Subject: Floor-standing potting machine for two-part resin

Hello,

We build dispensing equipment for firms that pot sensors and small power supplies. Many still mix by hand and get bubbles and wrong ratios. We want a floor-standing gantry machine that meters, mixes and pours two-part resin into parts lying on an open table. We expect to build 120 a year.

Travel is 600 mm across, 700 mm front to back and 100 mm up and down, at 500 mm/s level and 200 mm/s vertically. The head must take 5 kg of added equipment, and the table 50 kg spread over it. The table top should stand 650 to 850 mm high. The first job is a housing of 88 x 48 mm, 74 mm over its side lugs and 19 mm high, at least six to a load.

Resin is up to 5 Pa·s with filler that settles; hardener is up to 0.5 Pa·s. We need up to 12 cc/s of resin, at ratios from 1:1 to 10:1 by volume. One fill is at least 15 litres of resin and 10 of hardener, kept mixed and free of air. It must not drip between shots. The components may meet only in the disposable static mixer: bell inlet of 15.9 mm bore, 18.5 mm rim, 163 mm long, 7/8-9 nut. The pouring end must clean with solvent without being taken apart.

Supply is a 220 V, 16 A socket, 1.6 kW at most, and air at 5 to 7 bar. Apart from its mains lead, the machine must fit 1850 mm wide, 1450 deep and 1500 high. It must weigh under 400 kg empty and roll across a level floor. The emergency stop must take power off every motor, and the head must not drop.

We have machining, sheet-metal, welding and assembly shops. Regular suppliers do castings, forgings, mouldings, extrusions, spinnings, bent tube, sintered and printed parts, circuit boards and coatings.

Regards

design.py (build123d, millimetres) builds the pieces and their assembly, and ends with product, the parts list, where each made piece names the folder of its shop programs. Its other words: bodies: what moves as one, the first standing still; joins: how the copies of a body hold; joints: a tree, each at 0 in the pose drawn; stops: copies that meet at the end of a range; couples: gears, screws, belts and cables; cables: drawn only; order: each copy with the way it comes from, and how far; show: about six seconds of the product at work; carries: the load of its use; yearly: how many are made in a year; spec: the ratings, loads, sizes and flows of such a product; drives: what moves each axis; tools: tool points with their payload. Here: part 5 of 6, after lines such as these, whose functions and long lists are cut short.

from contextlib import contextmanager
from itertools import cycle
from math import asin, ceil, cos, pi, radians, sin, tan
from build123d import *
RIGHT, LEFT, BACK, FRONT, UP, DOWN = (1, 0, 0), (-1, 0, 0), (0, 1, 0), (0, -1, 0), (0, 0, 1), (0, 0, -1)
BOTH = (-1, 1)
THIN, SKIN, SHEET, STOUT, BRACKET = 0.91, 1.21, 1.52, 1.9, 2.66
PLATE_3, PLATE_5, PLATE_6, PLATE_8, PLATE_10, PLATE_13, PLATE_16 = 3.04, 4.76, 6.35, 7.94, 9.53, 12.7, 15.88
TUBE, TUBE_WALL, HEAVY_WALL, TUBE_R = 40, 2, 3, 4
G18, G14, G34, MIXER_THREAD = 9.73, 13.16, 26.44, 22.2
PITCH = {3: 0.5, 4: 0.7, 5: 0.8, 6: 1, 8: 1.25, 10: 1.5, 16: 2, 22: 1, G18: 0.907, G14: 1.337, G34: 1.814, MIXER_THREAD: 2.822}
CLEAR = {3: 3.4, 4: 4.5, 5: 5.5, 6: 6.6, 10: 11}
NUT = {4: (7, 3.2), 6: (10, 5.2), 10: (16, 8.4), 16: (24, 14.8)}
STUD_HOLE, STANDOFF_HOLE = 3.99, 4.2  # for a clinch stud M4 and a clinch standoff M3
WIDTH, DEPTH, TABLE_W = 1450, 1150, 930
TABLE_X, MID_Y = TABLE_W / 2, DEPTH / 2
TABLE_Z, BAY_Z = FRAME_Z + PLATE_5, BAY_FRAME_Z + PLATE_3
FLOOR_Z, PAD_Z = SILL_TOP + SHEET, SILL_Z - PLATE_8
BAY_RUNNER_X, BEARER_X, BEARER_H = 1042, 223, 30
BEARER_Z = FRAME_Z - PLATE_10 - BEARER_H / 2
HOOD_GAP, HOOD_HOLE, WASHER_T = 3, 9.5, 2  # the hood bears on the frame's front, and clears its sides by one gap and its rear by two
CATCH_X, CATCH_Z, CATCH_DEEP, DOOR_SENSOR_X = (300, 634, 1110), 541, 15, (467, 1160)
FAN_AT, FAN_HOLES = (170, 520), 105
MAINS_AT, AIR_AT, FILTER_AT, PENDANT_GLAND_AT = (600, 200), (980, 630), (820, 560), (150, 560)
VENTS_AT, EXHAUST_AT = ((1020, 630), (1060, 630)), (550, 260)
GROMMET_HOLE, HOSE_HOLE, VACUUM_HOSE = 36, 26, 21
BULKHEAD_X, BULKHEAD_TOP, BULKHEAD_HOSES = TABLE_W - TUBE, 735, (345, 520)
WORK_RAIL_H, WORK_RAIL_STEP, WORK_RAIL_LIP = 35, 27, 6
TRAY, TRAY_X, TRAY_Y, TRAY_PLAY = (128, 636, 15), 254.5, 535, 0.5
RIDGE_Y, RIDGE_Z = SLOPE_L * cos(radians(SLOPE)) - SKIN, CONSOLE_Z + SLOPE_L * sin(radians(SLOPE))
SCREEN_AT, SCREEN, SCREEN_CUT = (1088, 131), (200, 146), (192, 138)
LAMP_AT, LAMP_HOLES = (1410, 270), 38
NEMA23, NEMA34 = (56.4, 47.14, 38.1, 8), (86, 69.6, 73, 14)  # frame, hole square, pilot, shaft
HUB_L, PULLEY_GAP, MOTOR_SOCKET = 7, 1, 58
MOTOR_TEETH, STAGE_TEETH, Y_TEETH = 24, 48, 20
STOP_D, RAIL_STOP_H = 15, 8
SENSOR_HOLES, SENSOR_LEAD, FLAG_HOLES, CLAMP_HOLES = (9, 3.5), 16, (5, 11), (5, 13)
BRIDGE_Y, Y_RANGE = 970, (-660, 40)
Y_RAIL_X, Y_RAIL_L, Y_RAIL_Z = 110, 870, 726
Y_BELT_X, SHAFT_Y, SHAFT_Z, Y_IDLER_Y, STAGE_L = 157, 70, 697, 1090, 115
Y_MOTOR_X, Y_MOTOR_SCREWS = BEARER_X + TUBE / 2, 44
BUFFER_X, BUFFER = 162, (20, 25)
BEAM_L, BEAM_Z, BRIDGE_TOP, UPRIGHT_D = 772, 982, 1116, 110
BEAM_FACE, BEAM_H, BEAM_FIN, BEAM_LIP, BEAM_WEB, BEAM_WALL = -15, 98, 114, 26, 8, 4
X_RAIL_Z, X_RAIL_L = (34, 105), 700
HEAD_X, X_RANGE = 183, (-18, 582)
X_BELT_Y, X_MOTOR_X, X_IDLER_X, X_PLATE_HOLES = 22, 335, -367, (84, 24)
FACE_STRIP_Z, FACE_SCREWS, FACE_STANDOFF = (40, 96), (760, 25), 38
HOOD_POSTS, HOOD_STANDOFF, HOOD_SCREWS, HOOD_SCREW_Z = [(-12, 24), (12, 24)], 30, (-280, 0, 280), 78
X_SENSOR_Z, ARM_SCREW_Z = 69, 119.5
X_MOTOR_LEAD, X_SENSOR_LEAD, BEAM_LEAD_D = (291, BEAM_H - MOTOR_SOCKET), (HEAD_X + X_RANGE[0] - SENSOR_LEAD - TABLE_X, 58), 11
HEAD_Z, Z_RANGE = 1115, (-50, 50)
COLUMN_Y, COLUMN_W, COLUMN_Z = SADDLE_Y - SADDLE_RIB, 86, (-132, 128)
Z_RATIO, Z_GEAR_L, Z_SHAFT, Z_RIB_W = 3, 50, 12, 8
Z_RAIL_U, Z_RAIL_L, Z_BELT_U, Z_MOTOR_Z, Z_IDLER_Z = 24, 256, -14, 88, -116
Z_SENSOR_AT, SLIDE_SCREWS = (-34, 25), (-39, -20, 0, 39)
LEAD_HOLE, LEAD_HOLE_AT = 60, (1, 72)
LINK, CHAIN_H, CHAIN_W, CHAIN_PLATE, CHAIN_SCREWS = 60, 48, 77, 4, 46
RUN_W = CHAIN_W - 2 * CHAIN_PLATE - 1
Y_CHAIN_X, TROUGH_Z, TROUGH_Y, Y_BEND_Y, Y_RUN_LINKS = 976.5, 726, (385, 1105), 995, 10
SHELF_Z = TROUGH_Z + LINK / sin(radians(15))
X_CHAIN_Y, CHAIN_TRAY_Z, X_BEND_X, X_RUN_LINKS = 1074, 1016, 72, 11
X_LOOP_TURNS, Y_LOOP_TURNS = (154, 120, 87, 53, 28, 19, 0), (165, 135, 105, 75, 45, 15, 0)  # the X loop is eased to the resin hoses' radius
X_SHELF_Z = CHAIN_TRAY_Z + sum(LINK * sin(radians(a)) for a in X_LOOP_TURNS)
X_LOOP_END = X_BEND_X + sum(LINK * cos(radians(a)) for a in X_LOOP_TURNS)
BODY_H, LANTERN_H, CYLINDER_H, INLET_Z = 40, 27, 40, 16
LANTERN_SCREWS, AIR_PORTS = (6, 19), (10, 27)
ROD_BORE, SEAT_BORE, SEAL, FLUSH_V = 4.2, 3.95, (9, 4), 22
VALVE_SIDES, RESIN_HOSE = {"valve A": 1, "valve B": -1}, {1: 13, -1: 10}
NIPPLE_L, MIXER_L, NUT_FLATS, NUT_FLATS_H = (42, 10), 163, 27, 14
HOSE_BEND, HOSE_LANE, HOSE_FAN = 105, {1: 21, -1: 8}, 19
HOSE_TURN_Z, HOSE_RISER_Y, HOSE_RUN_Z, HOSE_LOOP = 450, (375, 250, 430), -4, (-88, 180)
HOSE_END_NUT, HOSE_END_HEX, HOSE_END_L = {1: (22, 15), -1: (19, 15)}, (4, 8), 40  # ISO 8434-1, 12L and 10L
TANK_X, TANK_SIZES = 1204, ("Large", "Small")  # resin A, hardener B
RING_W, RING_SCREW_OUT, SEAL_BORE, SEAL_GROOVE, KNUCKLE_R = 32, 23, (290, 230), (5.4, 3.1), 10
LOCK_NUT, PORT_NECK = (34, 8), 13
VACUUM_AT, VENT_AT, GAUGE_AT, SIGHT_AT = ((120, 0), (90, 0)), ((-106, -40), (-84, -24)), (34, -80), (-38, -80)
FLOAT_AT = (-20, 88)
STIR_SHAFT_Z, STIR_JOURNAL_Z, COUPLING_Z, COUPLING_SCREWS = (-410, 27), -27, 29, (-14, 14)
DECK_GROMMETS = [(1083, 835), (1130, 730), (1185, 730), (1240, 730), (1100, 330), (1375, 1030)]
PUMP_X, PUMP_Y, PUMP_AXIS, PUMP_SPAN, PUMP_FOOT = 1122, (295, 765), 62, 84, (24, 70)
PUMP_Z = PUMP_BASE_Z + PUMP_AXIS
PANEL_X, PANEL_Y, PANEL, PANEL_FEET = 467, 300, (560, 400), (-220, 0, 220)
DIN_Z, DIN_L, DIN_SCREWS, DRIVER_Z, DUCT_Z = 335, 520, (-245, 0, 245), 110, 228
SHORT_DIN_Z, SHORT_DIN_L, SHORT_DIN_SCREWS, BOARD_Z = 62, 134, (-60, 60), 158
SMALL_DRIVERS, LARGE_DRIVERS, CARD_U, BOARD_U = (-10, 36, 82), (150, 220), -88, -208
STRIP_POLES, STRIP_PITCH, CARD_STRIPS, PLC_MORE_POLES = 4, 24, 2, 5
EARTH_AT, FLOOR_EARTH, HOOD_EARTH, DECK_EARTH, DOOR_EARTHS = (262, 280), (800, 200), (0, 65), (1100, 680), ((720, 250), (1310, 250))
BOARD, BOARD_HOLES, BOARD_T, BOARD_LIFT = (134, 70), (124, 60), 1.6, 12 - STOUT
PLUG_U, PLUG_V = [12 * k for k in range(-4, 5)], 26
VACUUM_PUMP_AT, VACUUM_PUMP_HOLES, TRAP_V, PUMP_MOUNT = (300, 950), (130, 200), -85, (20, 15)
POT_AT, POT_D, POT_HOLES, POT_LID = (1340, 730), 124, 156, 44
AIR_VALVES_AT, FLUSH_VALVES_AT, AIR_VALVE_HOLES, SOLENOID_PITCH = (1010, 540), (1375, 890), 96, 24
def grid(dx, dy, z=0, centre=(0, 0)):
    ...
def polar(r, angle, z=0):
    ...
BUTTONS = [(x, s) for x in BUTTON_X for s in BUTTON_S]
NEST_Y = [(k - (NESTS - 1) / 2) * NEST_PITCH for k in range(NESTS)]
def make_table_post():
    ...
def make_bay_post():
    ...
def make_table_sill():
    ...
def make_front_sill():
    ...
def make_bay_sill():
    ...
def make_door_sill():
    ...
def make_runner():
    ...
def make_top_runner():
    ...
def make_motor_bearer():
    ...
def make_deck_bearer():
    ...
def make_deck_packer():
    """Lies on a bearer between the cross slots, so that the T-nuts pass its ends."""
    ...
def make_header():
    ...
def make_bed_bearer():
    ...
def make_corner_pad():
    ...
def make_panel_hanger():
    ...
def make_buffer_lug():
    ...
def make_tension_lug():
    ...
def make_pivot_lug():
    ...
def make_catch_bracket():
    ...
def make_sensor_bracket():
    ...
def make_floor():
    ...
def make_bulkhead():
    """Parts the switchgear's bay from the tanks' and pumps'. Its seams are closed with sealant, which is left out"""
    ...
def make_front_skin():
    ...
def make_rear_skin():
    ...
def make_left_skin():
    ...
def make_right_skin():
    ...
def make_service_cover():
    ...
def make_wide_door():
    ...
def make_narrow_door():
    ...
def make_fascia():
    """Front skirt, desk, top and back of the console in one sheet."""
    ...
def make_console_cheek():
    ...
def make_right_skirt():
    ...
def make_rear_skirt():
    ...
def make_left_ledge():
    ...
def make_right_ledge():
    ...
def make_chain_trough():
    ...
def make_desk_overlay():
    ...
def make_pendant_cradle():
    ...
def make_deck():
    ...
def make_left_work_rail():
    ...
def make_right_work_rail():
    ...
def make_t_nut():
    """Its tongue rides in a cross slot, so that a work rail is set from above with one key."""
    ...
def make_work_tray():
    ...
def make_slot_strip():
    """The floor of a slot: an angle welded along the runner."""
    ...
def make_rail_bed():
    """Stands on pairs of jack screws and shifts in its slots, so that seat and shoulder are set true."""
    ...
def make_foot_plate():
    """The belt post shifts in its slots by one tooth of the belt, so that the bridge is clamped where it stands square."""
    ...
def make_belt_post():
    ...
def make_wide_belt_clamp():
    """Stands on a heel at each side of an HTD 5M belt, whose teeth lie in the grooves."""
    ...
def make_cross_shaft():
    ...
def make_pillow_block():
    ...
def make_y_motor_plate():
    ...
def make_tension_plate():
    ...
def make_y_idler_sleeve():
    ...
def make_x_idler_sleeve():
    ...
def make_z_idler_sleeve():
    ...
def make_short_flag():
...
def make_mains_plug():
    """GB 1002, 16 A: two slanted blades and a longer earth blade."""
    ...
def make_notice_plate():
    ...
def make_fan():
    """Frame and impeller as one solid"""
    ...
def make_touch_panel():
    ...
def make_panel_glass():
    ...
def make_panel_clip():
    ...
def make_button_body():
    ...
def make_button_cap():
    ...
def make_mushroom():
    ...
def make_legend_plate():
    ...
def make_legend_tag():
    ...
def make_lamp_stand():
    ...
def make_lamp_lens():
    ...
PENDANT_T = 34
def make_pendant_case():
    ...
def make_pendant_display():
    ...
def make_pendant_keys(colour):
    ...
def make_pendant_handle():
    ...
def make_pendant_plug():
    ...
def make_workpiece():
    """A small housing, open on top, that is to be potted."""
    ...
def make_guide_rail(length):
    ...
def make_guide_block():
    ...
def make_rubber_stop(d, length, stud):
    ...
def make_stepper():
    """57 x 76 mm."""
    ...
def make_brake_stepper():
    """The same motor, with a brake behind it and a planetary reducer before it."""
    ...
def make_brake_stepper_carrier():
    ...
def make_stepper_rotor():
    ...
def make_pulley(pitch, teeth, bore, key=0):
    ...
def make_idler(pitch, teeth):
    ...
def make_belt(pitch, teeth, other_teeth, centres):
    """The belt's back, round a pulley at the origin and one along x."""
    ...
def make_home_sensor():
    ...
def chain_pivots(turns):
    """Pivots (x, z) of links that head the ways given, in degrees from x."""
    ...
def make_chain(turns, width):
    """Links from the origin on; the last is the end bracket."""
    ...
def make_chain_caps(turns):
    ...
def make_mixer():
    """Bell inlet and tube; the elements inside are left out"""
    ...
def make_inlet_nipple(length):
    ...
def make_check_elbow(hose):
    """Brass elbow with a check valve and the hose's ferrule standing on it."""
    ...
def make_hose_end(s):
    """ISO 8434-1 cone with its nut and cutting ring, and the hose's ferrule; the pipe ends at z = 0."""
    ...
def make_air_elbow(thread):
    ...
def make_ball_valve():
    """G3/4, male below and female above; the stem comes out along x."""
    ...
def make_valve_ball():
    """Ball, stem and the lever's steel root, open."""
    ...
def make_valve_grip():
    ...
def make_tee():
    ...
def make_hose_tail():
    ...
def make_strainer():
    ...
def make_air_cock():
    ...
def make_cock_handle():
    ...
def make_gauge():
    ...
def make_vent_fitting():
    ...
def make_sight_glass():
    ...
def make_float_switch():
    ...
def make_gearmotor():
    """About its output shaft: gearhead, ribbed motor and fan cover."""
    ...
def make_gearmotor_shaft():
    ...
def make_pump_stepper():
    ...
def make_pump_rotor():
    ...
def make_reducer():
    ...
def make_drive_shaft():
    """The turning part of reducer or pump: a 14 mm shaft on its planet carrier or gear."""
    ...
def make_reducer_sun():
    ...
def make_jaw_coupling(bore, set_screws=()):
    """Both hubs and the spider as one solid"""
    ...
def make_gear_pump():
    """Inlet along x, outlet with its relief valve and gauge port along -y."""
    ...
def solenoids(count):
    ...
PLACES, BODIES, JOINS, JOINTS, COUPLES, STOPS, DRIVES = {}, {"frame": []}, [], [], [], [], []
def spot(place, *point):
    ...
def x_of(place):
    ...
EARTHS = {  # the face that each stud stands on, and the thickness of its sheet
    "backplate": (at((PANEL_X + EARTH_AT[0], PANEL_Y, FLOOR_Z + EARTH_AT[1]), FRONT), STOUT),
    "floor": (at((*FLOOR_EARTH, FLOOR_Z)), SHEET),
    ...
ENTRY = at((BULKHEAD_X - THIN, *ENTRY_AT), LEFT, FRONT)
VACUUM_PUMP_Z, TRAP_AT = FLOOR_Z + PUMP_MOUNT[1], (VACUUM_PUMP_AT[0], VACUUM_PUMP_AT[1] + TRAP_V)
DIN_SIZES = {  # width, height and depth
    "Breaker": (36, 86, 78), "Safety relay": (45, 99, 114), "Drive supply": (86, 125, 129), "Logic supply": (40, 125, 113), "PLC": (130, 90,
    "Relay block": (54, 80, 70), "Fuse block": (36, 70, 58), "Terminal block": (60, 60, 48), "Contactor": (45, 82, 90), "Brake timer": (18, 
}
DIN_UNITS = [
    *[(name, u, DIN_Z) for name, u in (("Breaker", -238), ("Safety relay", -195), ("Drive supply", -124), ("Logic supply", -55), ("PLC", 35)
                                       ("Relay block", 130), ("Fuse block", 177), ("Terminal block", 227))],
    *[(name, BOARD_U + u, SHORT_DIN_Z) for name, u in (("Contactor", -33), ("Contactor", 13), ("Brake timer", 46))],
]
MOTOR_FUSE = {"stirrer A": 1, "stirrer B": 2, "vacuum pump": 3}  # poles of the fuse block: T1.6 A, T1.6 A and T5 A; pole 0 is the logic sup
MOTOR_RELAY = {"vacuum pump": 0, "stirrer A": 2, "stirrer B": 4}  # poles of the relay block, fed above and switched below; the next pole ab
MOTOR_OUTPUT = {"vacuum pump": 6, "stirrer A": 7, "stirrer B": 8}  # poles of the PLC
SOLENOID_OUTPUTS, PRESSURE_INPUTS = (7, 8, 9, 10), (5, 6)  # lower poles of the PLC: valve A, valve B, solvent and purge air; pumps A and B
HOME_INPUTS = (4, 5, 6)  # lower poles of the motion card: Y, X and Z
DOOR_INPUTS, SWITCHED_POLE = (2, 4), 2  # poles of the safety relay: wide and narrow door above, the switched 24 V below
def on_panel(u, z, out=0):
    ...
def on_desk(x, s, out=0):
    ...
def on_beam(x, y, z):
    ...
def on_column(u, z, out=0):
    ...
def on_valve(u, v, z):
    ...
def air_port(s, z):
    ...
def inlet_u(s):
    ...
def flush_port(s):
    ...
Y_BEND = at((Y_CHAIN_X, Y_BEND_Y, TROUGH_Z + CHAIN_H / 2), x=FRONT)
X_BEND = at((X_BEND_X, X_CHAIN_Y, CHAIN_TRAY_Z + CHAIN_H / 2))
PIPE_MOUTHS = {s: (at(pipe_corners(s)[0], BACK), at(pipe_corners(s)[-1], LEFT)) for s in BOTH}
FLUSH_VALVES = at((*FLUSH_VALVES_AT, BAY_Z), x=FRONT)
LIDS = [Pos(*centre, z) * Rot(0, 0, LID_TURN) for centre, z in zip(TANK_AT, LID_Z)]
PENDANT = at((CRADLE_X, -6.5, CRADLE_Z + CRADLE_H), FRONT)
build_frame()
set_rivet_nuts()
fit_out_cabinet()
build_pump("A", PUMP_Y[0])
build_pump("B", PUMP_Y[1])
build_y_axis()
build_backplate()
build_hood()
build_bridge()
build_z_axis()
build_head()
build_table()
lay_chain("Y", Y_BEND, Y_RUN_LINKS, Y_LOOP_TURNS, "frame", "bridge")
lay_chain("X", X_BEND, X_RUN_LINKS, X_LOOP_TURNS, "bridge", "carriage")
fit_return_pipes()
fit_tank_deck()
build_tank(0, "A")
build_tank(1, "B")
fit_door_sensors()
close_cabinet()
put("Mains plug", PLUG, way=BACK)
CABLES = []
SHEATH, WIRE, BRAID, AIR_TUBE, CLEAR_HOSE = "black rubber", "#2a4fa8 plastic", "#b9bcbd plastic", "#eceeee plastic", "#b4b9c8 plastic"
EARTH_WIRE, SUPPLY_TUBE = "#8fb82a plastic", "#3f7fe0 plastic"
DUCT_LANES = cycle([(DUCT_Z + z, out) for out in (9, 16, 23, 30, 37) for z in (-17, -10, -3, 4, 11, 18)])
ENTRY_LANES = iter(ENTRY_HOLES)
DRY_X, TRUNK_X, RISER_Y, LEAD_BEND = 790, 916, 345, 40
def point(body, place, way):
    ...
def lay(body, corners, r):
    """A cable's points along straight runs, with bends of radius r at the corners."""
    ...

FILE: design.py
def lay_hose(body, corners):
    """A resin hose's points along straight runs, and every 15 degrees or less round its bends."""
    corners = [Vector(c) for c in corners]
    ways = [(b - a).normalized() for a, b in zip(corners, corners[1:])]
    points = [point(body, corners[0], ways[0])]
    for corner, a, b in zip(corners[1:], ways, ways[1:]):
        turn, steps, inward = radians(a.get_angle(b)), ceil(a.get_angle(b) / 15), (b - a * a.dot(b)).normalized()
        centre = corner + (inward - a * tan(turn / 2)) * HOSE_BEND
        for angle in (turn * k / steps for k in range(steps + 1)):
            points.append(point(body, centre + (a * sin(angle) - inward * cos(angle)) * HOSE_BEND, a * cos(angle) + inward * sin(angle)))
    return points + [point(body, corners[-1], ways[-1])]


def cable(d, finish, points):
    CABLES.append({"d": d, "finish": finish, "through": points})


def terminal(unit, row=-1, pole=0):
    """(u, z, out) of a terminal on the backplate; one of several like units is named with its place in the row."""
    name, k = unit if isinstance(unit, tuple) else (unit, 0)
    if name in DIN_SIZES:
        (_, u, z), (w, h, d) = [entry for entry in DIN_UNITS if entry[0] == name][k], DIN_SIZES[name]
        return (u + (pole - (min(w // 9, 6) - 1) / 2) * 8, z + row * (h - 16) / 2, d - 16)
    if name == "Interface board":
        return (BOARD_U + PLUG_U[pole], BOARD_Z + row * PLUG_V, BOARD_LIFT + BOARD_T)
    if name == "Earth lug":
        return (EARTH_AT[0], EARTH_AT[1] - 5, 1)
    _, u, (w, h, d, _) = [entry for entry in PANEL_UNITS if entry[0] == name][k]
    strip, pole = divmod(pole, STRIP_POLES)
    return (u + strip * STRIP_PITCH, DRIVER_Z + row * (h / 4 - 6) + 12 - 8 * pole, d + 10)


def to_duct(start, lane, d):
    """Corners from a terminal, round the front of its unit, into a lane of the duct."""
    u, z, out = start
    front = max(out + 20 + 3 * d, lane[1] + 8 * d)
    return [on_panel(u, z, out), on_panel(u, z, front), on_panel(u, lane[0], front), on_panel(u, *lane)]


def link(start, end, d=3, lane=None):
    """Wires between two units of the backplate; those of one bundle share a lane of the duct."""
    lane = lane or next(DUCT_LANES)
    cable(d, WIRE, lay("frame", to_duct(start, lane, d) + to_duct(end, lane, d)[::-1], 3.2 * d))


def lead(d, start, x, corners, onward=(), finish=SHEATH):
    """A cable from the backplate: along the duct to x, through the entry plate if x lies beyond it, and up or down to the level of its first corner."""
    lane = next(DUCT_LANES)
    run = [on_panel(min(x, DRY_X) - PANEL_X, *lane)]
    if x > BULKHEAD_X:
        _, y, z = spot(ENTRY, *next(ENTRY_LANES), 0)
        run += [(BULKHEAD_X - 25, y, z), (x, y, z)]
    cable(d, finish, lay("frame", [*to_duct(start, lane, d), *run, (*run[-1][:2], corners[0][2]), *corners], 3.2 * d) + list(onward))


def riser(lane):
    """Corners up from the cabinet into the Y chain's fixed end."""
    x, y, z = Y_CHAIN_X + lane[0], RISER_Y - lane[1], TROUGH_Z + CHAIN_H / 2 + lane[1]
    return [(x, y, 470), (x, y, z), (x, RISER_Y + 46, z)]


def through_chain(bend, turns, lane, body):
    ways = [180, *[(a + b) / 2 for a, b in zip(turns, turns[1:-1])], 0, 0]
    points = []
    for pivot, way in zip(chain_pivots(turns), ways):
        place, ahead = pivot + Vector(polar(lane[1], way - 90)), polar(1, way)
        points.append(point(body, spot(bend, place.X, lane[0], place.Y), Vector(spot(bend, ahead[0], 0, ahead[1])) - bend.position))
    return points


def over_bridge(lane, corners, r=LEAD_BEND):
    """Through the Y chain, and from its moving end back behind the beam."""
    x, y, z = Y_CHAIN_X + lane[0], Y_BEND_Y - LINK, SHELF_Z + CHAIN_H / 2 - lane[1]
    loop = [(x, y - 2, z), (x, y - 44, z), (912 + lane[0], y - 44, z + 52), (912 + lane[0], X_CHAIN_Y + lane[0], z + 52)]
    return through_chain(Y_BEND, Y_LOOP_TURNS, lane, "bridge") + lay("bridge", loop + corners, r)[1:]


def to_carriage(lane):
    fixed_end = spot(X_BEND, X_RUN_LINKS * LINK, *lane)
    return over_bridge(lane, [fixed_end])[:-1] + [point("bridge", fixed_end, LEFT)] + through_chain(X_BEND, X_LOOP_TURNS, lane, "carriage")


def to_head(lane, bow, end, way):
    """From the X chain's moving end up to the tied crown, and in a free bow down to the valve."""
    side, up = lane[0] / 2, lane[1]
    crown = [point("carriage", (270 + side, 1040 + side, 1312 - up), (0.45, -0.7, 0.55)), point("carriage", (276 + side, 965, 1344 - up), (-0.45, -0.9, 0))]
    return to_carriage(lane) + crown + [point("head", *bow), point("head", end, way)]


def down_column(lane, corners, r):
    start = spot(X_BEND, X_LOOP_END - X_BEND_X + 1, lane[0], X_SHELF_Z - CHAIN_TRAY_Z - lane[1])
    return to_carriage(lane) + lay("carriage", [start, (start[0] + 32, *start[1:]), (*corners[0][:2], start[2]), *corners], r)[1:]


def wire_backplate():
    cable(9, SHEATH, lay("frame", [(MAINS_AT[0], DEPTH + 160, 4.5), (MAINS_AT[0], DEPTH + 70, 4.5), (MAINS_AT[0], DEPTH + 70, MAINS_AT[1]), (MAINS_AT[0], 420, MAINS_AT[1]),
                                   (110, 420, MAINS_AT[1]), (110, 160, MAINS_AT[1]), on_panel(110 - PANEL_X, DIN_Z + 35, 140),
                                   on_panel(*terminal("Breaker", 1, 1)[:2], 140), on_panel(*terminal("Breaker", 1, 1))], 30))
    link(terminal("Breaker"), terminal("Terminal block"), 4)
    link(terminal("Terminal block", pole=1), terminal("Earth lug"))
    first, second = ("Contactor", 0), ("Contactor", 1)
    link(terminal("Terminal block", pole=2), terminal(first, 1), 4)
    link(terminal(first), terminal(second, 1), 4)
    link(terminal("Terminal block", pole=3), terminal("Fuse block", 1))
    link(terminal("Fuse block"), terminal("Logic supply", 1))
    link(terminal(second), terminal("Drive supply", 1), 4)
    feed = next(DUCT_LANES)
    for motor, fuse in MOTOR_FUSE.items():
        link(terminal(second, pole=1), terminal("Fuse block", 1, fuse), 4, feed)
        link(terminal("Fuse block", pole=fuse), terminal("Relay block", 1, MOTOR_RELAY[motor]))
    link(terminal("Motion card", 1, 3), terminal("PLC", 1, 4))
    link(terminal("Motion card", -1, 2), terminal("Brake timer"), 2)
    link(terminal("Drive supply", pole=5), terminal("Brake timer", pole=1), 2)
    for pole, end in enumerate((terminal("PLC", 1, 3), terminal("Motion card", -1, 1), terminal("Interface board", 1), terminal(first, 1, 2), terminal(second, 1, 1))):
        link(terminal("Safety relay", pole=pole), end, 2)
    control = next(DUCT_LANES)
    for motor, output in MOTOR_OUTPUT.items():
        link(terminal("PLC", 1, output), terminal("Relay block", 1, MOTOR_RELAY[motor] + 1), 2, control)
    homes, coils = [terminal("Motion card", pole=k) for k in HOME_INPUTS], [terminal("PLC", pole=k) for k in SOLENOID_OUTPUTS]
    for plug, start in enumerate([*homes, terminal("Brake timer", 1), *coils], 1):
        link(start, terminal("Interface board", -1, plug), 2)
    for k, end in enumerate((terminal("PLC"), terminal("Motion card"), terminal("Safety relay", 1))):
        link(terminal("Logic supply", pole=k), end)
    for k, driver in enumerate([("Axis driver", 0), ("Axis driver", 1), ("Axis driver", 2), ("Pump driver", 0), ("Pump driver", 1)]):
        link(terminal("Drive supply", pole=k), terminal(driver, 1), 4)
        link(terminal("Motion card", 1, k) if k < 3 else terminal("PLC", pole=k - 2), terminal(driver))


def wire_cabinet():
    motor = (Y_MOTOR_X + PLATE_5 + MOTOR_SOCKET, SHAFT_Y + STAGE_L)
    lead(6, terminal(("Axis driver", 0), 1, 2), 150, [(*motor, 600), (*motor, SHAFT_Z - NEMA23[0] / 2)])
    sensor = (BEARER_X - TUBE / 2 - 2, BRIDGE_Y + Y_RANGE[1] + SENSOR_LEAD)
    lead(3, terminal("Interface board", 1, 1), 170, [(*sensor, 640), (*sensor, BEARER_Z - 6.8)])
    lead(3, terminal("Interface board"), 60, [(12, FAN_AT[0], 420), (12, FAN_AT[0], FAN_AT[1] - 60)])
    pump = (VACUUM_PUMP_AT[0], VACUUM_PUMP_AT[1] + 60)
    lead(7, terminal("Relay block", pole=MOTOR_RELAY["vacuum pump"]), DRY_X, [(DRY_X, pump[1], 430), (*pump, 430), (*pump, VACUUM_PUMP_Z + 146)])
    for k, y in enumerate(PUMP_Y):
        lead(7, terminal(("Pump driver", k), 1, 2), TRUNK_X + 70, [(930, y, 284), (930, y, PUMP_Z + NEMA34[0] / 2)])
        x, y, z = spot(PLACES["Pressure sensor"][k], 0, 0, 50)
        lead(4, terminal("PLC", pole=PRESSURE_INPUTS[k]), TRUNK_X + 90, [(TRUNK_X + 90, y - 30, 300), (x, y - 30, 300), (x, y - 30, z), (x, y, z)])
    for plug, u in enumerate(solenoids(2), 5):
        coil = (AIR_VALVES_AT[0] + u, AIR_VALVES_AT[1] + 46)
        lead(3, terminal("Interface board", 1, plug), coil[0], [(*coil, 270), (*coil, FLOOR_Z + 66)])
    for u, start in zip(solenoids(3), (terminal("Interface board", 1, 8), terminal("Interface board", 1, 7), terminal("Safety relay", pole=SWITCHED_POLE))):
        coil, (x, y) = spot(FLUSH_VALVES, u, 62, 46), DECK_GROMMETS[5]
        x, y, beside = x + 8, y + u / 6, coil[0] + 16 + u / 6
        lead(3, start, TRUNK_X + 30, [(TRUNK_X + 30, 800, 570), (x, 800, 570), (x, y, 570), (x, y, coil[2]), (beside, y - 60, coil[2]), (beside, *coil[1:]), coil])
    inputs = (terminal("PLC", 1, 1), terminal("PLC", 1, 2), terminal("Safety relay", 1, 3), terminal("Safety relay", 1, 1))
    for centre, back, start in [(SCREEN_AT, -26, terminal("PLC", 1, 0)), *[(centre, -35.2, start) for centre, start in zip(BUTTONS, inputs)]]:
        below = spot(on_desk(*centre, -90), 0, 0, 0)
        lead(5, start, TRUNK_X + 120, [(*below[:2], 620), below, spot(on_desk(*centre, back), 0, 0, 0)])
    lead(4, terminal("PLC", 1, 5), TRUNK_X + 110, [(1380, 240, 640), (1380, 240, 790), (*LAMP_AT, 850), (*LAMP_AT, RIDGE_Z)])
    y, z = PENDANT_GLAND_AT
    hanging = [((WIDTH + 28, y, z), RIGHT), ((1505, 110, 530), (-0.1, -0.8, -0.6)), ((1484, 55, 440), (-0.1, -0.25, -1)), ((1479, 42, 303), DOWN),
               ((1479, 46, 150), DOWN), ((1461, 8, 100), (-0.45, -0.9, 0)), ((1436, -24, 170), (-0.2, 0, 1)), ((1400, -22, 364), (-0.15, 0, 1)),
               (spot(PENDANT, 0, -152, PENDANT_T / 2), UP)]
    lead(7, terminal("Motion card", -1, 3), TRUNK_X + 130, [(1200, y, z), (WIDTH - 20, y, z)], [point("frame", *p) for p in hanging], "#ee7420 plastic")


def wire_earths_and_doors():
    for pole, (where, x, level) in enumerate((("floor", DRY_X - 20, 200), ("hood", TRUNK_X, 610), ("tank deck", TRUNK_X, 645))):
        lug = spot(EARTHS[where][0], 5, 0, 1)
        lead(3, terminal("Terminal block", 1, pole), x, [(lug[0] - 60, lug[1], level), (*lug[:2], level), lug], finish=EARTH_WIRE)
    (x, y, z), lying = spot(EARTHS["wide door"][0], 5, 0, 1), FLOOR_Z + 2  # a loop of one metre lets the wide door be stood aside
    lead(3, terminal("Terminal block", 1, 3), DRY_X - 30, [(x, 110, lying), (x - 480, 110, lying), (x - 480, 60, lying), (x, 60, lying), (x, 60, z), (x, y, z)], finish=EARTH_WIRE)
    x, y, z = spot(EARTHS["narrow door"][0], 5, 0, 1)
    slack = [point("frame", (x, 95, z - 70), FRONT), point("door", (x, y + 12, z), FRONT), point("door", (x, y, z), FRONT)]
    lead(3, terminal("Terminal block", 1, 4), TRUNK_X + 20, [(x, 150, 420), (x, 150, z)], slack, EARTH_WIRE)
    for x, trunk, pole in zip(DOOR_SENSOR_X, (DRY_X, TRUNK_X), DOOR_INPUTS):
        lead(4, terminal("Safety relay", 1, pole), trunk, [(trunk, 120, CATCH_Z), (x, 120, CATCH_Z), (x, 52, CATCH_Z)])


def wire_gantry():
    trunk, motor = TRUNK_X + 100, TABLE_X + X_MOTOR_X - NEMA23[0] / 2
    lane, (x, y, z) = (-25, 0), on_beam(X_MOTOR_LEAD[0] - 5, X_BELT_Y, X_MOTOR_LEAD[1])
    lead(6, terminal(("Axis driver", 1), 1, 2), trunk, riser(lane), over_bridge(lane, [(x, X_CHAIN_Y + lane[0], z), (x, y, z), (motor, y, z)], 19))
    lane, (x, y, z), sensor = (-25, -7), on_beam(X_SENSOR_LEAD[0], UPRIGHT_D / 2 + 8, X_SENSOR_LEAD[1]), on_beam(X_SENSOR_LEAD[0], BEAM_FACE, X_SENSOR_Z)
    behind_beam = [(motor, y, z), (x, y, z), (x, y - 30, z), (x, sensor[1] + 25, sensor[2]), sensor]
    lead(3, terminal("Interface board", 1, 2), trunk, riser(lane), over_bridge(lane, behind_beam, 10))
    x, y, under = HEAD_X + Z_BELT_U, COLUMN_Y + Z_GEAR_L, HEAD_Z + Z_MOTOR_Z - NEMA23[0] / 2
    beside, hole, sensor = HEAD_X + 22, COLUMN_Y + LEAD_HOLE_AT[1], on_column(Z_SENSOR_AT[0], Z_SENSOR_AT[1] + SENSOR_LEAD)
    for d, start, lane, corners in (
            (6, terminal(("Axis driver", 2), 1, 2), (-17, 4), [(beside, hole, under - 26), (x, y + MOTOR_SOCKET, under - 26), (x, y + MOTOR_SOCKET, under)]),
            (4, terminal("Interface board", 1, 4), (-17, -4), [(beside, hole + 7, under - 18), (x, y + 88, under - 18), (x, y + 88, under + 1)]),
            (3, terminal("Interface board", 1, 3), (-25, 7), [(beside, hole - 7, sensor[2]), (sensor[0], hole - 7, sensor[2]), sensor])):
        lead(d, start, trunk, riser(lane), down_column(lane, corners, 3.1 * d))


def plumb_resin():
    """One hose runs from each pump through the Y chain to its return pipe, and a second from there through the X chain and in a free bow to the valve."""
    bows = {1: (401, (302, 927, 1336), ((234, 797, 1171), (-0.08, -0.24, -1))), -1: (346, (301, 940, 1347), ((140, 802, 1232), (-1, -0.2, -0.95)))}
    for s, pump_y in zip(VALVE_SIDES.values(), PUMP_Y):
        lane, (front, rear), (reach, crown, bow) = HOSE_LANE[s], PIPE_MOUTHS[s], bows[s]
        up = [(x, y, z) for (x, _, z), y in zip(riser((lane, 0)), HOSE_RISER_Y)]
        cabinet = [(TANK_X, pump_y, PUMP_Z + 62), (TANK_X, pump_y, HOSE_TURN_Z), *up]
        x, z = Y_CHAIN_X + lane, SHELF_Z + CHAIN_H / 2
        to_pipe = [(x, Y_BEND_Y, z), (x, Y_BEND_Y - HOSE_FAN, z), spot(front, 0, 0, HOSE_END_L + HOSE_FAN), spot(front, 0, 0, HOSE_END_L)]
        cable(RESIN_HOSE[s], BRAID, lay_hose("frame", cabinet) + through_chain(Y_BEND, Y_LOOP_TURNS, (lane, 0), "bridge")[:-2] + lay_hose("bridge", to_pipe))
        run = [spot(X_BEND, u, lane, HOSE_RUN_Z) for u in (X_RUN_LINKS * LINK + HOSE_FAN, X_RUN_LINKS * LINK, LINK / 2)]
        from_pipe = [spot(rear, 0, 0, HOSE_END_L), spot(rear, 0, 0, HOSE_END_L + HOSE_FAN), *run[:2]]
        x, y, z = spot(X_BEND, HOSE_LOOP[0], lane, HOSE_LOOP[1])
        to_crown = [run[2], (x, y, run[2][2]), (x, y, z), (reach, y, z + (reach - x) * tan(radians(X_LOOP_TURNS[-2]))), crown]
        to_valve = [point("head", *bow), point("head", on_valve(inlet_u(s), 0, INLET_Z + 56), DOWN)]
        cable(RESIN_HOSE[s], BRAID, lay_hose("bridge", from_pipe) + lay_hose("carriage", to_crown) + to_valve)


def plumb_head():
    def hose(d, finish, start, lane, *last):
        up = riser(lane)
        cable(d, finish, lay("frame", [start, (*start[:2], up[0][2]), *up], LEAD_BEND) + to_head(lane, *last))

    x, y = AIR_VALVES_AT
    for s, u in zip(VALVE_SIDES.values(), solenoids(2)):
        for j, z in enumerate(AIR_PORTS):
            port, bow = air_port(s, z), ((178 + s * (28 - 8 * j), 799, 1280 + 6 * j), (0.2 * s - 0.3, -0.5, -0.8))
            hose(4, AIR_TUBE, (x + u, y - 20 + 30 * j, FLOOR_Z + 53), (-8.5 + 2.5 * s, 3 - 6 * j), bow, spot(port, 14, 0, 11), -Vector(x_of(port)))
    outside, (gland, z), inlet = DEPTH + SKIN + 22, AIR_AT, (x - 40, y - 15, FLOOR_Z + 17)
    cable(8, SUPPLY_TUBE, lay("frame", [(FILTER_AT[0] + 20, outside, FILTER_AT[1]), (gland - 90, outside, FILTER_AT[1]), (gland, outside + 60, z), (gland, DEPTH - 70, z),
                                        (gland, DEPTH - 70, 300), (TRUNK_X, 640, 300), (TRUNK_X, 640, inlet[2]), (TRUNK_X, *inlet[1:]), inlet], 26))


def plumb_flush():
    """Solvent, and then air, go to both sides of the manifold in PTFE tubes that lie on the tank deck."""
    (x, y), outlet, inlet = DECK_GROMMETS[5], (AIR_VALVES_AT[0] + 40, AIR_VALVES_AT[1] + 15, FLOOR_Z + 17), spot(FLUSH_VALVES, -40, -5, 19)
    cable(8, SUPPLY_TUBE, lay("frame", [outlet, (1100, *outlet[1:]), (1100, 620, outlet[2]), (x - 5, 620, outlet[2]), (x - 5, y, outlet[2]), (x - 5, y, inlet[2]), inlet], 26))
    for u, top in zip(solenoids(3)[1:], ((*POT_AT, BAY_Z + POT_LID + 10), (POT_AT[0] + 45, POT_AT[1], BAY_Z + POT_LID))):
        port = spot(FLUSH_VALVES, u, u - 20, 53)
        cable(4, AIR_TUBE, lay("frame", [port, (*port[:2], BAY_Z + 74), (*top[:2], BAY_Z + 74), top], 16))
    for s in BOTH:
        lane, port, elbow = (-1, 3 * s), spot(FLUSH_VALVES, 6 * s, -30, 16), flush_port(s)
        over_deck = [port, *[(u + 3 * s, v, port[2]) for u, v in ((1312, port[1]), (1290, 785 - 3 * s), (1045, 785 - 3 * s), (1045, RISER_Y - 3 * s))]]
        bow, down = ((183 + 30 * s, 848, 1255), (0.1 * s - 0.3, -0.3, -0.9)), [spot(elbow, 30, 0, 70), spot(elbow, 30, 0, 11), spot(elbow, 14, 0, 11)]
        cable(4, AIR_TUBE, lay("frame", over_deck + riser(lane)[1:], 20) + to_head(lane, bow, down[0], DOWN) + lay("head", down, 14)[1:])


def plumb_tanks():
    """The tanks' vents and the vacuum pump's exhaust end outside the rear wall, for the shop's extraction."""
    left, tubes, middle, right, front, _ = DECK_GROMMETS
    (x, z), (low, high) = EXHAUST_AT, BULKHEAD_HOSES
    cable(VACUUM_HOSE, CLEAR_HOSE, lay("frame", [(TRAP_AT[0] + 50, TRAP_AT[1] + 40, z), (x, TRAP_AT[1] + 40, z), (x, DEPTH + 60, z)], 70))
    for k, lid in enumerate(LIDS):
        inlet, outlet, tail = (spot(PLACES["Hose tail"][n], 0, 0, 42) for n in (k, 2 + 2 * k, 3 + 2 * k))
        cable(VACUUM_HOSE, CLEAR_HOSE, lay("frame", [outlet, (*outlet[:2], inlet[2]), inlet], 72))
        bow = ([((1281, 541, 1116), (-0.5, 0.85, 0)), ((*right, 980), DOWN)],
               [((1230, 872, 1112), (-0.8, -0.55, 0)), ((1135, 835, 1060), (-0.75, -0.1, -0.65)), ((1087, 832, 960), (-0.27, 0, -1)), ((1076, 834, 850), DOWN)])[k]
        below = ([(*right, BAY_Z + 10), (*right, low), (1100, right[1], low), (980, TRAP_AT[1], low), (TRAP_AT[0] + 35, TRAP_AT[1], low)],
                 [(*left, BAY_Z + 10), (*left, high), (950, TRAP_AT[1], high), (*TRAP_AT, high), (*TRAP_AT, VACUUM_PUMP_Z + 250)])[k]
        cable(VACUUM_HOSE, CLEAR_HOSE, [point("frame", *p) for p in [(tail, UP), *bow]] + lay("frame", below, 70))
        vent, x, y = spot(lid, *VENT_AT[k], 50), tubes[0] - 5 + 10 * k, tubes[1] - 5
        bow = ([(*vent[:2], vent[2] + 35), (1165, 585, 1085), (x, y, 1085)], [(*vent[:2], vent[2] + 60), (x, y, vent[2] + 60)])[k]
        gland, z = VENTS_AT[k]
        cable(8, AIR_TUBE, lay("frame", [vent, *bow, (x, y, z), (gland, y + 60, z), (gland, DEPTH + 60, z)], 50))
        x, y, top = tubes[0] - 4 + 8 * k, tubes[1] + 6, spot(lid, *FLOAT_AT, 14 - PLATE_10)
        across = [(1062, 900, top[2] + 45), (1085, 1000, top[2] + 45)] * k
        over = top[2] + (16, 45)[k]
        lead(4, terminal("PLC", pole=3 + k), TRUNK_X, [(TRUNK_X, y, 660), (x, y, 660), (x, y, over), *across, (*top[:2], over), top])
        hanging = [((-22, -172, -20), (0.5, 0.1, 1)), ((36, -140, 45), (0, 0.55, 0.85)), ((6, -68, 116), (-0.2, 0.6, 0.8)), ((4, -34, 170), UP), ((-12, -30, 240), UP)]
        onward = [point("frame", spot(lid, *p), Vector(spot(lid, *way)) - lid.position) for p, way in hanging]
        (x, y), relay = (front, middle)[k], MOTOR_RELAY[("stirrer A", "stirrer B")[k]]
        lead(7, terminal("Relay block", pole=relay), TRUNK_X + 10, [*[(TRUNK_X + 10, y - 40, 600)] * k, (x, y, 600), (x, y, BAY_Z + 20)], onward)


def lay_work_leads():
    x, y, z = TRAY_X, TRAY_Y + NEST_Y[0], TABLE_Z + WORK_RAIL_STEP + TRAY[2] + 11
    for s in BOTH:
        end, way = Vector(x + 134 * s, y - 18, TABLE_Z + 2), Vector(0.3 * s, -0.5, -1)
        bow = [((x + 8 * s, y, z), (s, 0, 0.4)), ((x + 66 * s, y + 10, z + 2), (s, 0, -0.2)), (end - way * 12, way)]
        cable(2.5, "#d8262c plastic" if s < 0 else SHEATH, [point("frame", *p) for p in bow])
        cable(5, "#1f9fc0 plastic", [point("frame", *bow[-1]), point("frame", end, way)])  # the crimped terminal's sleeve


wire_backplate()
wire_cabinet()
wire_earths_and_doors()
wire_gantry()
plumb_resin()
plumb_head()
plumb_flush()
plumb_tanks()
lay_work_leads()

# ================================================================ The product

S235, DC01, STEEL, BRASS, NYLON = "mild steel S235", "steel DC01", "steel C45", "brass CW617N", "PA6"
AL6061, AL6063, SS303, SS304 = "aluminium 6061-T6", "aluminium 6063-T6", "stainless steel 303", "stainless steel 304"
BLACK, WHITE, ZINC, ALU, DARK_ALU, INOX = "#111315 paint", "#e3e4e1 paint", "zinc steel", "aluminium", "black anodised aluminium", "stainless steel"
DARK, RED, ORANGE, RUBBER = "#2b2d36 plastic", "#e5232a plastic", "#ee7420 plastic", "black rubber"
SCREW_NORMS = {"Cap": "ISO4762", "Button": "ISO7380", "Flat": "ISO10642", "Set": "ISO4026"}
Z_MOTOR = "planetary gearbox stepper motor 57 x 76, 3:1, 2 N m, 48 V 4 A, for 300 N across its shaft, with 24 V spring brake of 3 N m"


def made(names, material, finish, **more):
    return {name: {"folder": name.lower().replace(" ", "_"), "material": material, "finish": finish, **more} for name in names}


def bought(name, finish, material, **more):
    return {"bought": name, "finish": finish, "material": material, **more}


def thread(d, start, end, male=False, pitch=None):
    """Between two points, or two heights on the piece's z axis."""
    start, end = (p if isinstance(p, tuple) else (0, 0, p) for p in (start, end))
    return {"male": male, "d": d, "pitch": pitch or PITCH[d], "from": start, "to": end}


def threads(d, start, end, square):
    return [thread(d, (x, y, start), (x, y, end)) for x, y, _ in grid(square, square)]


def placed(name, piece):
    return [place * piece for place in PLACES[name]]


if __name__ == "__main__":
    assembly = Compound(children=[
        *placed("Table post", make_table_post()),  # Table post
        *placed("Bay post", make_bay_post()),  # Bay post
        *placed("Table sill", make_table_sill()),  # Table sill
        *placed("Front sill", make_front_sill()),  # Front sill
        *placed("Bay sill", make_bay_sill()),  # Bay sill
        *placed("Door sill", make_door_sill()),  # Door sill
        *placed("Runner", make_runner()),  # Runner
        *placed("Top runner", make_top_runner()),  # Top runner
        *placed("Motor bearer", make_motor_bearer()),  # Motor bearer
        *placed("Deck bearer", make_deck_bearer()),  # Deck bearer
        *placed("Deck packer", make_deck_packer()),  # Deck packer
        *placed("Header", make_header()),  # Header
        *placed("Bed bearer", make_bed_bearer()),  # Bed bearer
        *placed("Panel hanger", make_panel_hanger()),  # Panel hanger
        *placed("Buffer lug", make_buffer_lug()),  # Buffer lug
        *placed("Tension lug", make_tension_lug()),  # Tension lug
        *placed("Pivot lug", make_pivot_lug()),  # Pivot lug
        *placed("Catch bracket", make_catch_bracket()),  # Catch bracket
        *placed("Sensor bracket", make_sensor_bracket()),  # Sensor bracket
        *placed("Floor", make_floor()),  # Floor
        *placed("Bulkhead", make_bulkhead()),  # Bulkhead
        *placed("Front skin", make_front_skin()),  # Front skin
        *placed("Rear skin", make_rear_skin()),  # Rear skin
        *placed("Left skin", make_left_skin()),  # Left skin
        *placed("Right skin", make_right_skin()),  # Right skin
        *placed("Service cover", make_service_cover()),  # Service cover
        *placed("Wide door", make_wide_door()),  # Wide door
        *placed("Narrow door", make_narrow_door()),  # Narrow door
        *placed("Fascia", make_fascia()),  # Fascia
        *placed("Console cheek", make_console_cheek()),  # Console cheek
        *placed("Right skirt", make_right_skirt()),  # Right skirt
        *placed("Rear skirt", make_rear_skirt()),  # Rear skirt
        *placed("Left ledge", make_left_ledge()),  # Left ledge
        *placed("Right ledge", make_right_ledge()),  # Right ledge
        *placed("Chain trough", make_chain_trough()),  # Chain trough
        *placed("Pendant cradle", make_pendant_cradle()),  # Pendant cradle
        *placed("Left upright cover", make_left_upright_cover()),  # Left upright cover
        *placed("Right upright cover", make_right_upright_cover()),  # Right upright cover
        *placed("Beam face strip", make_beam_face_strip()),  # Beam face strip
        *placed("Beam hood", make_beam_hood()),  # Beam hood
        *placed("Chain tray", make_chain_tray()),  # Chain tray
        *placed("Z hood", make_z_hood()),  # Z hood
        *placed("Z cover", make_z_cover()),  # Z cover
        *placed("Deck", make_deck()),  # Deck
        *placed("Tank deck", make_tank_deck()),  # Tank deck
        *placed("Chain shelf", make_chain_shelf()),  # Chain shelf
        *placed("Pipe stay", make_pipe_stay()),  # Pipe stay
        *placed("Large return pipe", make_large_return_pipe()),  # Large return pipe
        *placed("Small return pipe", make_small_return_pipe()),  # Small return pipe
        *placed("Chain bracket", make_chain_bracket()),  # Chain bracket
        *placed("T nut", make_t_nut()),  # T nut
        *placed("Y motor plate", make_y_motor_plate()),  # Y motor plate
        *placed("Tension plate", make_tension_plate()),  # Tension plate
        *placed("X motor plate", make_x_motor_plate()),  # X motor plate
        *placed("Pump bracket", make_pump_bracket()),  # Pump bracket
        *placed("Short flag", make_short_flag()),  # Short flag
        *placed("Long flag", make_long_flag()),  # Long flag
        *placed("Drip tray", make_drip_tray()),  # Drip tray
        *placed("Rail bed", make_rail_bed()),  # Rail bed
        *placed("Foot plate", make_foot_plate()),  # Foot plate
        *placed("Belt post", make_belt_post()),  # Belt post
        *placed("Wide belt clamp", make_wide_belt_clamp()),  # Wide belt clamp
        *placed("Pillow block", make_pillow_block()),  # Pillow block
        *placed("Upright", make_upright()),  # Upright
        *placed("X saddle", make_x_saddle()),  # X saddle
        *placed("Belt arm", make_belt_arm()),  # Belt arm
        *placed("Narrow belt clamp", make_narrow_belt_clamp()),  # Narrow belt clamp
        *placed("Slide plate", make_slide_plate()),  # Slide plate

        *placed("Manifold", make_manifold()),  # Manifold
        *placed("Valve lantern", make_valve_lantern()),  # Valve lantern
        *placed("Valve spacer", make_valve_spacer()),  # Valve spacer
        *placed("Gearhead plate", make_gearhead_plate()),  # Gearhead plate
        *placed("Pump base", make_pump_base()),  # Pump base
        *placed("Z base", make_z_base()),  # Z base
        *placed("Z saddle", make_z_saddle()),  # Z saddle
        *placed("Beam", make_beam()),  # Beam
        *placed("Left work rail", make_left_work_rail()),  # Left work rail
        *placed("Right work rail", make_right_work_rail()),  # Right work rail
        *placed("Cross shaft", make_cross_shaft()),  # Cross shaft
        *placed("Y idler sleeve", make_y_idler_sleeve()),  # Y idler sleeve
        *placed("X idler sleeve", make_x_idler_sleeve()),  # X idler sleeve
        *placed("Z idler sleeve", make_z_idler_sleeve()),  # Z idler sleeve
        *placed("Valve body", make_valve_body()),  # Valve body
        *placed("Valve seat", make_valve_seat()),  # Valve seat
        *placed("Large tank shell", make_large_tank_shell()),  # Large tank shell
        *placed("Small tank shell", make_small_tank_shell()),  # Small tank shell
        *placed("Large tank bottom", make_large_tank_bottom()),  # Large tank bottom
        *placed("Small tank bottom", make_small_tank_bottom()),  # Small tank bottom
        *placed("Large tank flange", make_large_tank_flange()),  # Large tank flange
        *placed("Small tank flange", make_small_tank_flange()),  # Small tank flange
        *placed("Large tank ring", make_large_tank_ring()),  # Large tank ring
        *placed("Small tank ring", make_small_tank_ring()),  # Small tank ring
        *placed("Large tank lid", make_large_tank_lid()),  # Large tank lid
        *placed("Small tank lid", make_small_tank_lid()),  # Small tank lid
        *placed("Pedestal", make_pedestal()),  # Pedestal
        *placed("Stirrer shaft", make_stirrer_shaft()),  # Stirrer shaft
        *placed("Paddle", make_paddle()),  # Paddle
        *placed("Large anchor", make_large_anchor()),  # Large anchor
        *placed("Small anchor", make_small_anchor()),  # Small anchor
        *placed("Large port stay", make_large_port_stay()),  # Large port stay
        *placed("Small port stay", make_small_port_stay()),  # Small port stay
        *placed("Large funnel", make_large_funnel()),  # Large funnel
        *placed("Small funnel", make_small_funnel()),  # Small funnel
        *placed("Tank port", make_tank_port()),  # Tank port
        *placed("Funnel spigot", make_funnel_spigot()),  # Funnel spigot
        *placed("Tank outlet", make_tank_outlet()),  # Tank outlet
        *placed("Corner pad", make_corner_pad()),  # Corner pad
        *placed("Desk overlay", make_desk_overlay()),  # Desk overlay
        *placed("Belt guard", make_belt_guard()),  # Belt guard
        *placed("Slot strip", make_slot_strip()),  # Slot strip
        *placed("Work tray", make_work_tray()),  # Work tray
        *placed("Backplate", make_backplate()),  # Backplate
        *placed("Interface board", make_interface_board()),  # Interface board
        *placed("Valve cylinder", make_valve_cylinder()),  # Valve cylinder
        *placed("Stop screw", make_stop_screw()),  # Stop screw
        *placed("Valve rod", make_valve_rod()),  # Valve rod
        *placed("Piston", make_piston()),  # Piston
        *placed("Nose", make_nose()),  # Nose
        *placed("Mixer nut", make_mixer_nut()),  # Mixer nut
        *placed("Button screw M3x6", make_button_screw(3, 6)),  # Button screw M3x6
        *placed("Button screw M4x6", make_button_screw(4, 6)),  # Button screw M4x6
        *placed("Button screw M4x8", make_button_screw(4, 8)),  # Button screw M4x8
        *placed("Button screw M4x10", make_button_screw(4, 10)),  # Button screw M4x10
        *placed("Button screw M4x12", make_button_screw(4, 12)),  # Button screw M4x12
        *placed("Button screw M4x16", make_button_screw(4, 16)),  # Button screw M4x16
        *placed("Button screw M4x30", make_button_screw(4, 30)),  # Button screw M4x30
        *placed("Button screw M5x8", make_button_screw(5, 8)),  # Button screw M5x8
        *placed("Button screw M5x16", make_button_screw(5, 16)),  # Button screw M5x16
        *placed("Button screw M5x20", make_button_screw(5, 20)),  # Button screw M5x20
        *placed("Button screw M5x35", make_button_screw(5, 35)),  # Button screw M5x35
        *placed("Button screw M5x40", make_button_screw(5, 40)),  # Button screw M5x40
        *placed("Button screw M6x10", make_button_screw(6, 10)),  # Button screw M6x10
        *placed("Button screw M6x12", make_button_screw(6, 12)),  # Button screw M6x12
        *placed("Button screw M6x20", make_button_screw(6, 20)),  # Button screw M6x20
        *placed("Button screw M6x25", make_button_screw(6, 25)),  # Button screw M6x25
        *placed("Cap screw M3x8", make_cap_screw(3, 8)),  # Cap screw M3x8
        *placed("Cap screw M3x12", make_cap_screw(3, 12)),  # Cap screw M3x12
        *placed("Cap screw M4x8", make_cap_screw(4, 8)),  # Cap screw M4x8
        *placed("Cap screw M4x10", make_cap_screw(4, 10)),  # Cap screw M4x10
        *placed("Cap screw M4x16", make_cap_screw(4, 16)),  # Cap screw M4x16
        *placed("Cap screw M4x20", make_cap_screw(4, 20)),  # Cap screw M4x20
        *placed("Cap screw M4x30", make_cap_screw(4, 30)),  # Cap screw M4x30
        *placed("Cap screw M4x35", make_cap_screw(4, 35)),  # Cap screw M4x35
        *placed("Cap screw M4x50", make_cap_screw(4, 50)),  # Cap screw M4x50
        *placed("Cap screw M4x70", make_cap_screw(4, 70)),  # Cap screw M4x70
        *placed("Cap screw M4x75", make_cap_screw(4, 75)),  # Cap screw M4x75
        *placed("Cap screw M5x10", make_cap_screw(5, 10)),  # Cap screw M5x10
        *placed("Cap screw M5x12", make_cap_screw(5, 12)),  # Cap screw M5x12
        *placed("Cap screw M5x16", make_cap_screw(5, 16)),  # Cap screw M5x16
        *placed("Cap screw M5x20", make_cap_screw(5, 20)),  # Cap screw M5x20
        *placed("Cap screw M6x20", make_cap_screw(6, 20)),  # Cap screw M6x20
        *placed("Cap screw M6x25", make_cap_screw(6, 25)),  # Cap screw M6x25
        *placed("Cap screw M6x65", make_cap_screw(6, 65)),  # Cap screw M6x65
        *placed("Cap screw M6x75", make_cap_screw(6, 75)),  # Cap screw M6x75
        *placed("Cap screw M10x25", make_cap_screw(10, 25)),  # Cap screw M10x25
        *placed("Flat screw M3x10", make_flat_screw(3, 10)),  # Flat screw M3x10
        *placed("Flat screw M5x16", make_flat_screw(5, 16)),  # Flat screw M5x16
        *placed("Flat screw M6x20", make_flat_screw(6, 20)),  # Flat screw M6x20
        *placed("Set screw M4x5", make_set_screw(4, 5)),  # Set screw M4x5
        *placed("Set screw M5x10", make_set_screw(5, 10)),  # Set screw M5x10
        *placed("Set screw M6x6", make_set_screw(6, 6)),  # Set screw M6x6
        *placed("Set screw M6x12", make_set_screw(6, 12)),  # Set screw M6x12
        *placed("Nut M4", make_nut(4, *NUT[4])),  # Nut M4
        *placed("Nut M16", make_nut(16, *NUT[16])),  # Nut M16
        *placed("Thin nut M6", make_nut(6, 10, 3)),  # Thin nut M6
        *placed("Gland nut", make_nut(16, 24, 8)),  # Gland nut
        *placed("Gland", make_gland()),  # Gland
        *placed("Rivet nut M5", make_rivet_nut(5)),  # Rivet nut M5
        *placed("Rivet nut M6", make_rivet_nut(6)),  # Rivet nut M6
        *placed("Door stud", make_clinch_stud(4, 10)),  # Door stud
        *placed("Earth stud", make_clinch_stud(4, 10)),  # Earth stud
        *placed("Board standoff", make_ring(3, STANDOFF_HOLE, 12)),  # Board standoff
        *placed("Sensor nut", make_nut(12, 18, 6)),  # Sensor nut
        *placed("Clinch nut M6", make_clinch_nut(6)),  # Clinch nut M6
        *placed("Clinch nut M4", make_clinch_nut(4)),  # Clinch nut M4
        *placed("Clinch nut M5", make_clinch_nut(5)),  # Clinch nut M5
        *placed("Nylon washer", make_ring(5.3, 10, 1)),  # Nylon washer
        *placed("Wide washer", make_ring(5.3, 15, WASHER_T)),  # Wide washer
        *placed("Hood shim", make_ring(5.3, 20, HOOD_GAP)),  # Hood shim
        *placed("Dowel 4x24", make_dowel(4, 24)),  # Dowel 4x24
        *placed("Dowel 5x16", make_dowel(5, 16)),  # Dowel 5x16
        *placed("Dowel 5x50", make_dowel(5, 50)),  # Dowel 5x50
        *placed("Bearing 688 inner ring", make_ring(8, 10.6, 5)),  # Bearing 688 inner ring
        *placed("Bearing 688 outer ring", make_ring(10.7, 16, 5)),  # Bearing 688 outer ring
        *placed("Idler spacer", make_ring(8.1, 10, 8)),  # Idler spacer
        *placed("Bearing 6002 inner ring", make_ring(15, 20.4, 9)),  # Bearing 6002 inner ring
        *placed("Bearing 6002 outer ring", make_ring(20.8, 32, 9)),  # Bearing 6002 outer ring
        *placed("Cylinder O-ring", make_o_ring(21, 1.5)),  # Cylinder O-ring
        *placed("Piston O-ring", make_o_ring(16.5, 2)),  # Piston O-ring
        *placed("Body O-ring", make_o_ring(12, 1.5)),  # Body O-ring
        *placed("Nose O-ring", make_o_ring(5, 1)),  # Nose O-ring
        *placed("Stop O-ring", make_o_ring(6, 1)),  # Stop O-ring
        *placed("Pedestal O-ring", make_o_ring(66, 2)),  # Pedestal O-ring
        *placed("Large lid O-ring", make_o_ring(SEAL_BORE[0], 4)),  # Large lid O-ring
        *placed("Small lid O-ring", make_o_ring(SEAL_BORE[1], 4)),  # Small lid O-ring
        *placed("Key", make_key()),  # Key
        *placed("Shim ring", make_ring(15.1, 20, 1)),  # Shim ring
        *placed("Rod seal", make_ring(4, *SEAL)),  # Rod seal
        *placed("Lip seal", make_ring(15, 26, 7)),  # Lip seal
        *placed("Beam grommet", make_grommet(7, BEAM_LEAD_D, BEAM_WALL)),  # Beam grommet
        *placed("Plug grommet", make_grommet(21, HOSE_HOLE, BEAM_WALL)),  # Plug grommet
        *placed("Column grommet", make_grommet(54, LEAD_HOLE, PLATE_5)),  # Column grommet
        *placed("Grommet", make_grommet(31, GROMMET_HOLE, PLATE_3)),  # Grommet
        *placed("Hose grommet", make_grommet(VACUUM_HOSE, HOSE_HOLE, SKIN)),  # Hose grommet
        *placed("Entry plate", make_entry_plate()),  # Entry plate
        *placed("Ledge seal", make_ledge_seal()),  # Ledge seal
        *placed("Strip standoff", make_standoff(3, FACE_STANDOFF, 6)),  # Strip standoff
        *placed("Hood standoff", make_standoff(4, HOOD_STANDOFF, 4)),  # Hood standoff
        *placed("Foot pad", make_foot_pad()),  # Foot pad
        *placed("Foot stem", make_foot_stem()),  # Foot stem
        *placed("Caster plate", make_caster_plate()),  # Caster plate
        *placed("Caster fork", make_caster_fork()),  # Caster fork
        *placed("Caster hub", make_caster_hub()),  # Caster hub
        *placed("Caster tyre", make_caster_tyre()),  # Caster tyre
        *placed("Door pull", make_door_pull()),  # Door pull
        *placed("Door magnet", make_door_magnet()),  # Door magnet
        *placed("Door sensor", make_door_sensor()),  # Door sensor
        *placed("Mains plug", make_mains_plug()),  # Mains plug
        *placed("Notice plate", make_notice_plate()),  # Notice plate
        *placed("Fan", make_fan()),  # Fan
        *placed("Touch panel", make_touch_panel()),  # Touch panel
        *placed("Panel glass", make_panel_glass()),  # Panel glass
        *placed("Panel clip", make_panel_clip()),  # Panel clip
        *placed("Green button", make_button_body()),  # Green button
        *placed("Green cap", make_button_cap()),  # Green cap
        *placed("Red button", make_button_body()),  # Red button
        *placed("Red cap", make_button_cap()),  # Red cap
        *placed("Yellow button", make_button_body()),  # Yellow button
        *placed("Yellow cap", make_button_cap()),  # Yellow cap
        *placed("Stop button", make_button_body()),  # Stop button
        *placed("Stop cap", make_mushroom()),  # Stop cap
        *placed("Button nut", make_nut(22, 27, 5)),  # Button nut
        *placed("Legend plate", make_legend_plate()),  # Legend plate
        *placed("Legend tag", make_legend_tag()),  # Legend tag
        *placed("Lamp stand", make_lamp_stand()),  # Lamp stand
        *placed("Lamp lens", make_lamp_lens()),  # Lamp lens
        *placed("Pendant case", make_pendant_case()),  # Pendant case
        *placed("Pendant display", make_pendant_display()),  # Pendant display
        *placed("Pendant handle", make_pendant_handle()),  # Pendant handle
        *placed("Pendant plug", make_pendant_plug()),  # Pendant plug
        *placed("Pendant white keys", make_pendant_keys("white")),  # Pendant white keys
        *placed("Pendant blue keys", make_pendant_keys("blue")),  # Pendant blue keys
        *placed("Pendant dark keys", make_pendant_keys("dark")),  # Pendant dark keys
        *placed("Pendant red keys", make_pendant_keys("red")),  # Pendant red keys
        *placed("Workpiece", make_workpiece()),  # Workpiece
        *placed("Y rail", make_guide_rail(Y_RAIL_L)),  # Y rail
        *placed("X rail", make_guide_rail(X_RAIL_L)),  # X rail
        *placed("Z rail", make_guide_rail(Z_RAIL_L)),  # Z rail
        *placed("Guide block", make_guide_block()),  # Guide block
        *placed("Saddle stop", make_rubber_stop(STOP_D, 34, 4)),  # Saddle stop
        *placed("Bridge buffer", make_rubber_stop(*BUFFER, 6)),  # Bridge buffer
        *placed("Rail stop", make_ring(CLEAR[4], STOP_D, RAIL_STOP_H)),  # Rail stop
        *placed("Stepper", make_stepper()),  # Stepper
        *placed("Stepper rotor", make_stepper_rotor()),  # Stepper rotor
        *placed("Brake stepper", make_brake_stepper()),  # Brake stepper
        *placed("Brake stepper rotor", make_stepper_rotor()),  # Brake stepper rotor
        *placed("Brake stepper carrier", make_brake_stepper_carrier()),  # Brake stepper carrier
        *placed("Motor pulley", make_pulley(3, MOTOR_TEETH, 8)),  # Motor pulley
        *placed("Stage pulley", make_pulley(3, STAGE_TEETH, 18)),  # Stage pulley
        *placed("Y pulley", make_pulley(5, Y_TEETH, 15)),  # Y pulley
        *placed("Z pulley", make_pulley(3, MOTOR_TEETH, Z_SHAFT, 4)),  # Z pulley
        *placed("Idler 3M", make_idler(3, MOTOR_TEETH)),  # Idler 3M
        *placed("Idler 5M", make_idler(5, Y_TEETH)),  # Idler 5M
        *placed("Stage belt", make_belt(3, STAGE_TEETH, MOTOR_TEETH, STAGE_L)),  # Stage belt
        *placed("Y belt", make_belt(5, Y_TEETH, Y_TEETH, Y_IDLER_Y - SHAFT_Y)),  # Y belt
        *placed("X belt", make_belt(3, MOTOR_TEETH, MOTOR_TEETH, X_MOTOR_X - X_IDLER_X)),  # X belt
        *placed("Z belt", make_belt(3, MOTOR_TEETH, MOTOR_TEETH, Z_MOTOR_Z - Z_IDLER_Z)),  # Z belt
        *placed("Home sensor", make_home_sensor()),  # Home sensor
        *placed("Y chain run", make_chain((0,) * Y_RUN_LINKS, RUN_W)),  # Y chain run
        *placed("Y chain loop", make_chain(Y_LOOP_TURNS, CHAIN_W)),  # Y chain loop
        *placed("Y chain caps", make_chain_caps(Y_LOOP_TURNS)),  # Y chain caps
        *placed("X chain run", make_chain((0,) * X_RUN_LINKS, RUN_W)),  # X chain run
        *placed("X chain loop", make_chain(X_LOOP_TURNS, CHAIN_W)),  # X chain loop
        *placed("X chain caps", make_chain_caps(X_LOOP_TURNS)),  # X chain caps
        *placed("Mixer", make_mixer()),  # Mixer
        *placed("Long nipple", make_inlet_nipple(NIPPLE_L[0])),  # Long nipple
        *placed("Short nipple", make_inlet_nipple(NIPPLE_L[1])),  # Short nipple
        *placed("Check elbow", make_check_elbow(RESIN_HOSE[-1])),  # Check elbow
        *placed("Large check elbow", make_check_elbow(RESIN_HOSE[1])),  # Large check elbow
        *placed("Large hose end", make_hose_end(1)),  # Large hose end
        *placed("Small hose end", make_hose_end(-1)),  # Small hose end
        *placed("Air elbow", make_air_elbow(5)),  # Air elbow
        *placed("Elbow collar", make_ring(4.1, 10, 3)),  # Elbow collar
        *placed("Flush elbow", make_air_elbow(6)),  # Flush elbow
        *placed("Ball valve", make_ball_valve()),  # Ball valve
        *placed("Valve ball", make_valve_ball()),  # Valve ball
        *placed("Red lever", make_valve_grip()),  # Red lever
        *placed("Blue lever", make_valve_grip()),  # Blue lever
        *placed("Tee", make_tee()),  # Tee
        *placed("Port lock nut", make_nut(G34, *LOCK_NUT)),  # Port lock nut
        *placed("Hose tail", make_hose_tail()),  # Hose tail
        *placed("Strainer", make_strainer()),  # Strainer
        *placed("Air cock", make_air_cock()),  # Air cock
        *placed("Cock handle", make_cock_handle()),  # Cock handle
        *placed("Vacuum gauge", make_gauge()),  # Vacuum gauge
        *placed("Vent fitting", make_vent_fitting()),  # Vent fitting
        *placed("Sight glass", make_sight_glass()),  # Sight glass
        *placed("Float switch", make_float_switch()),  # Float switch
        *placed("Nut M10", make_nut(10, *NUT[10])),  # Nut M10
        *placed("Gearmotor", make_gearmotor()),  # Gearmotor
        *placed("Gearmotor shaft", make_gearmotor_shaft()),  # Gearmotor shaft
        *placed("Pump stepper", make_pump_stepper()),  # Pump stepper
        *placed("Pump stepper rotor", make_pump_rotor()),  # Pump stepper rotor
        *placed("Reducer", make_reducer()),  # Reducer
        *placed("Reducer carrier", make_drive_shaft()),  # Reducer carrier
        *placed("Reducer sun", make_reducer_sun()),  # Reducer sun
        *placed("Jaw coupling", make_jaw_coupling(14)),  # Jaw coupling
        *placed("Stirrer coupling", make_jaw_coupling(15.02, COUPLING_SCREWS)),  # Stirrer coupling
        *placed("Gear pump", make_gear_pump()),  # Gear pump
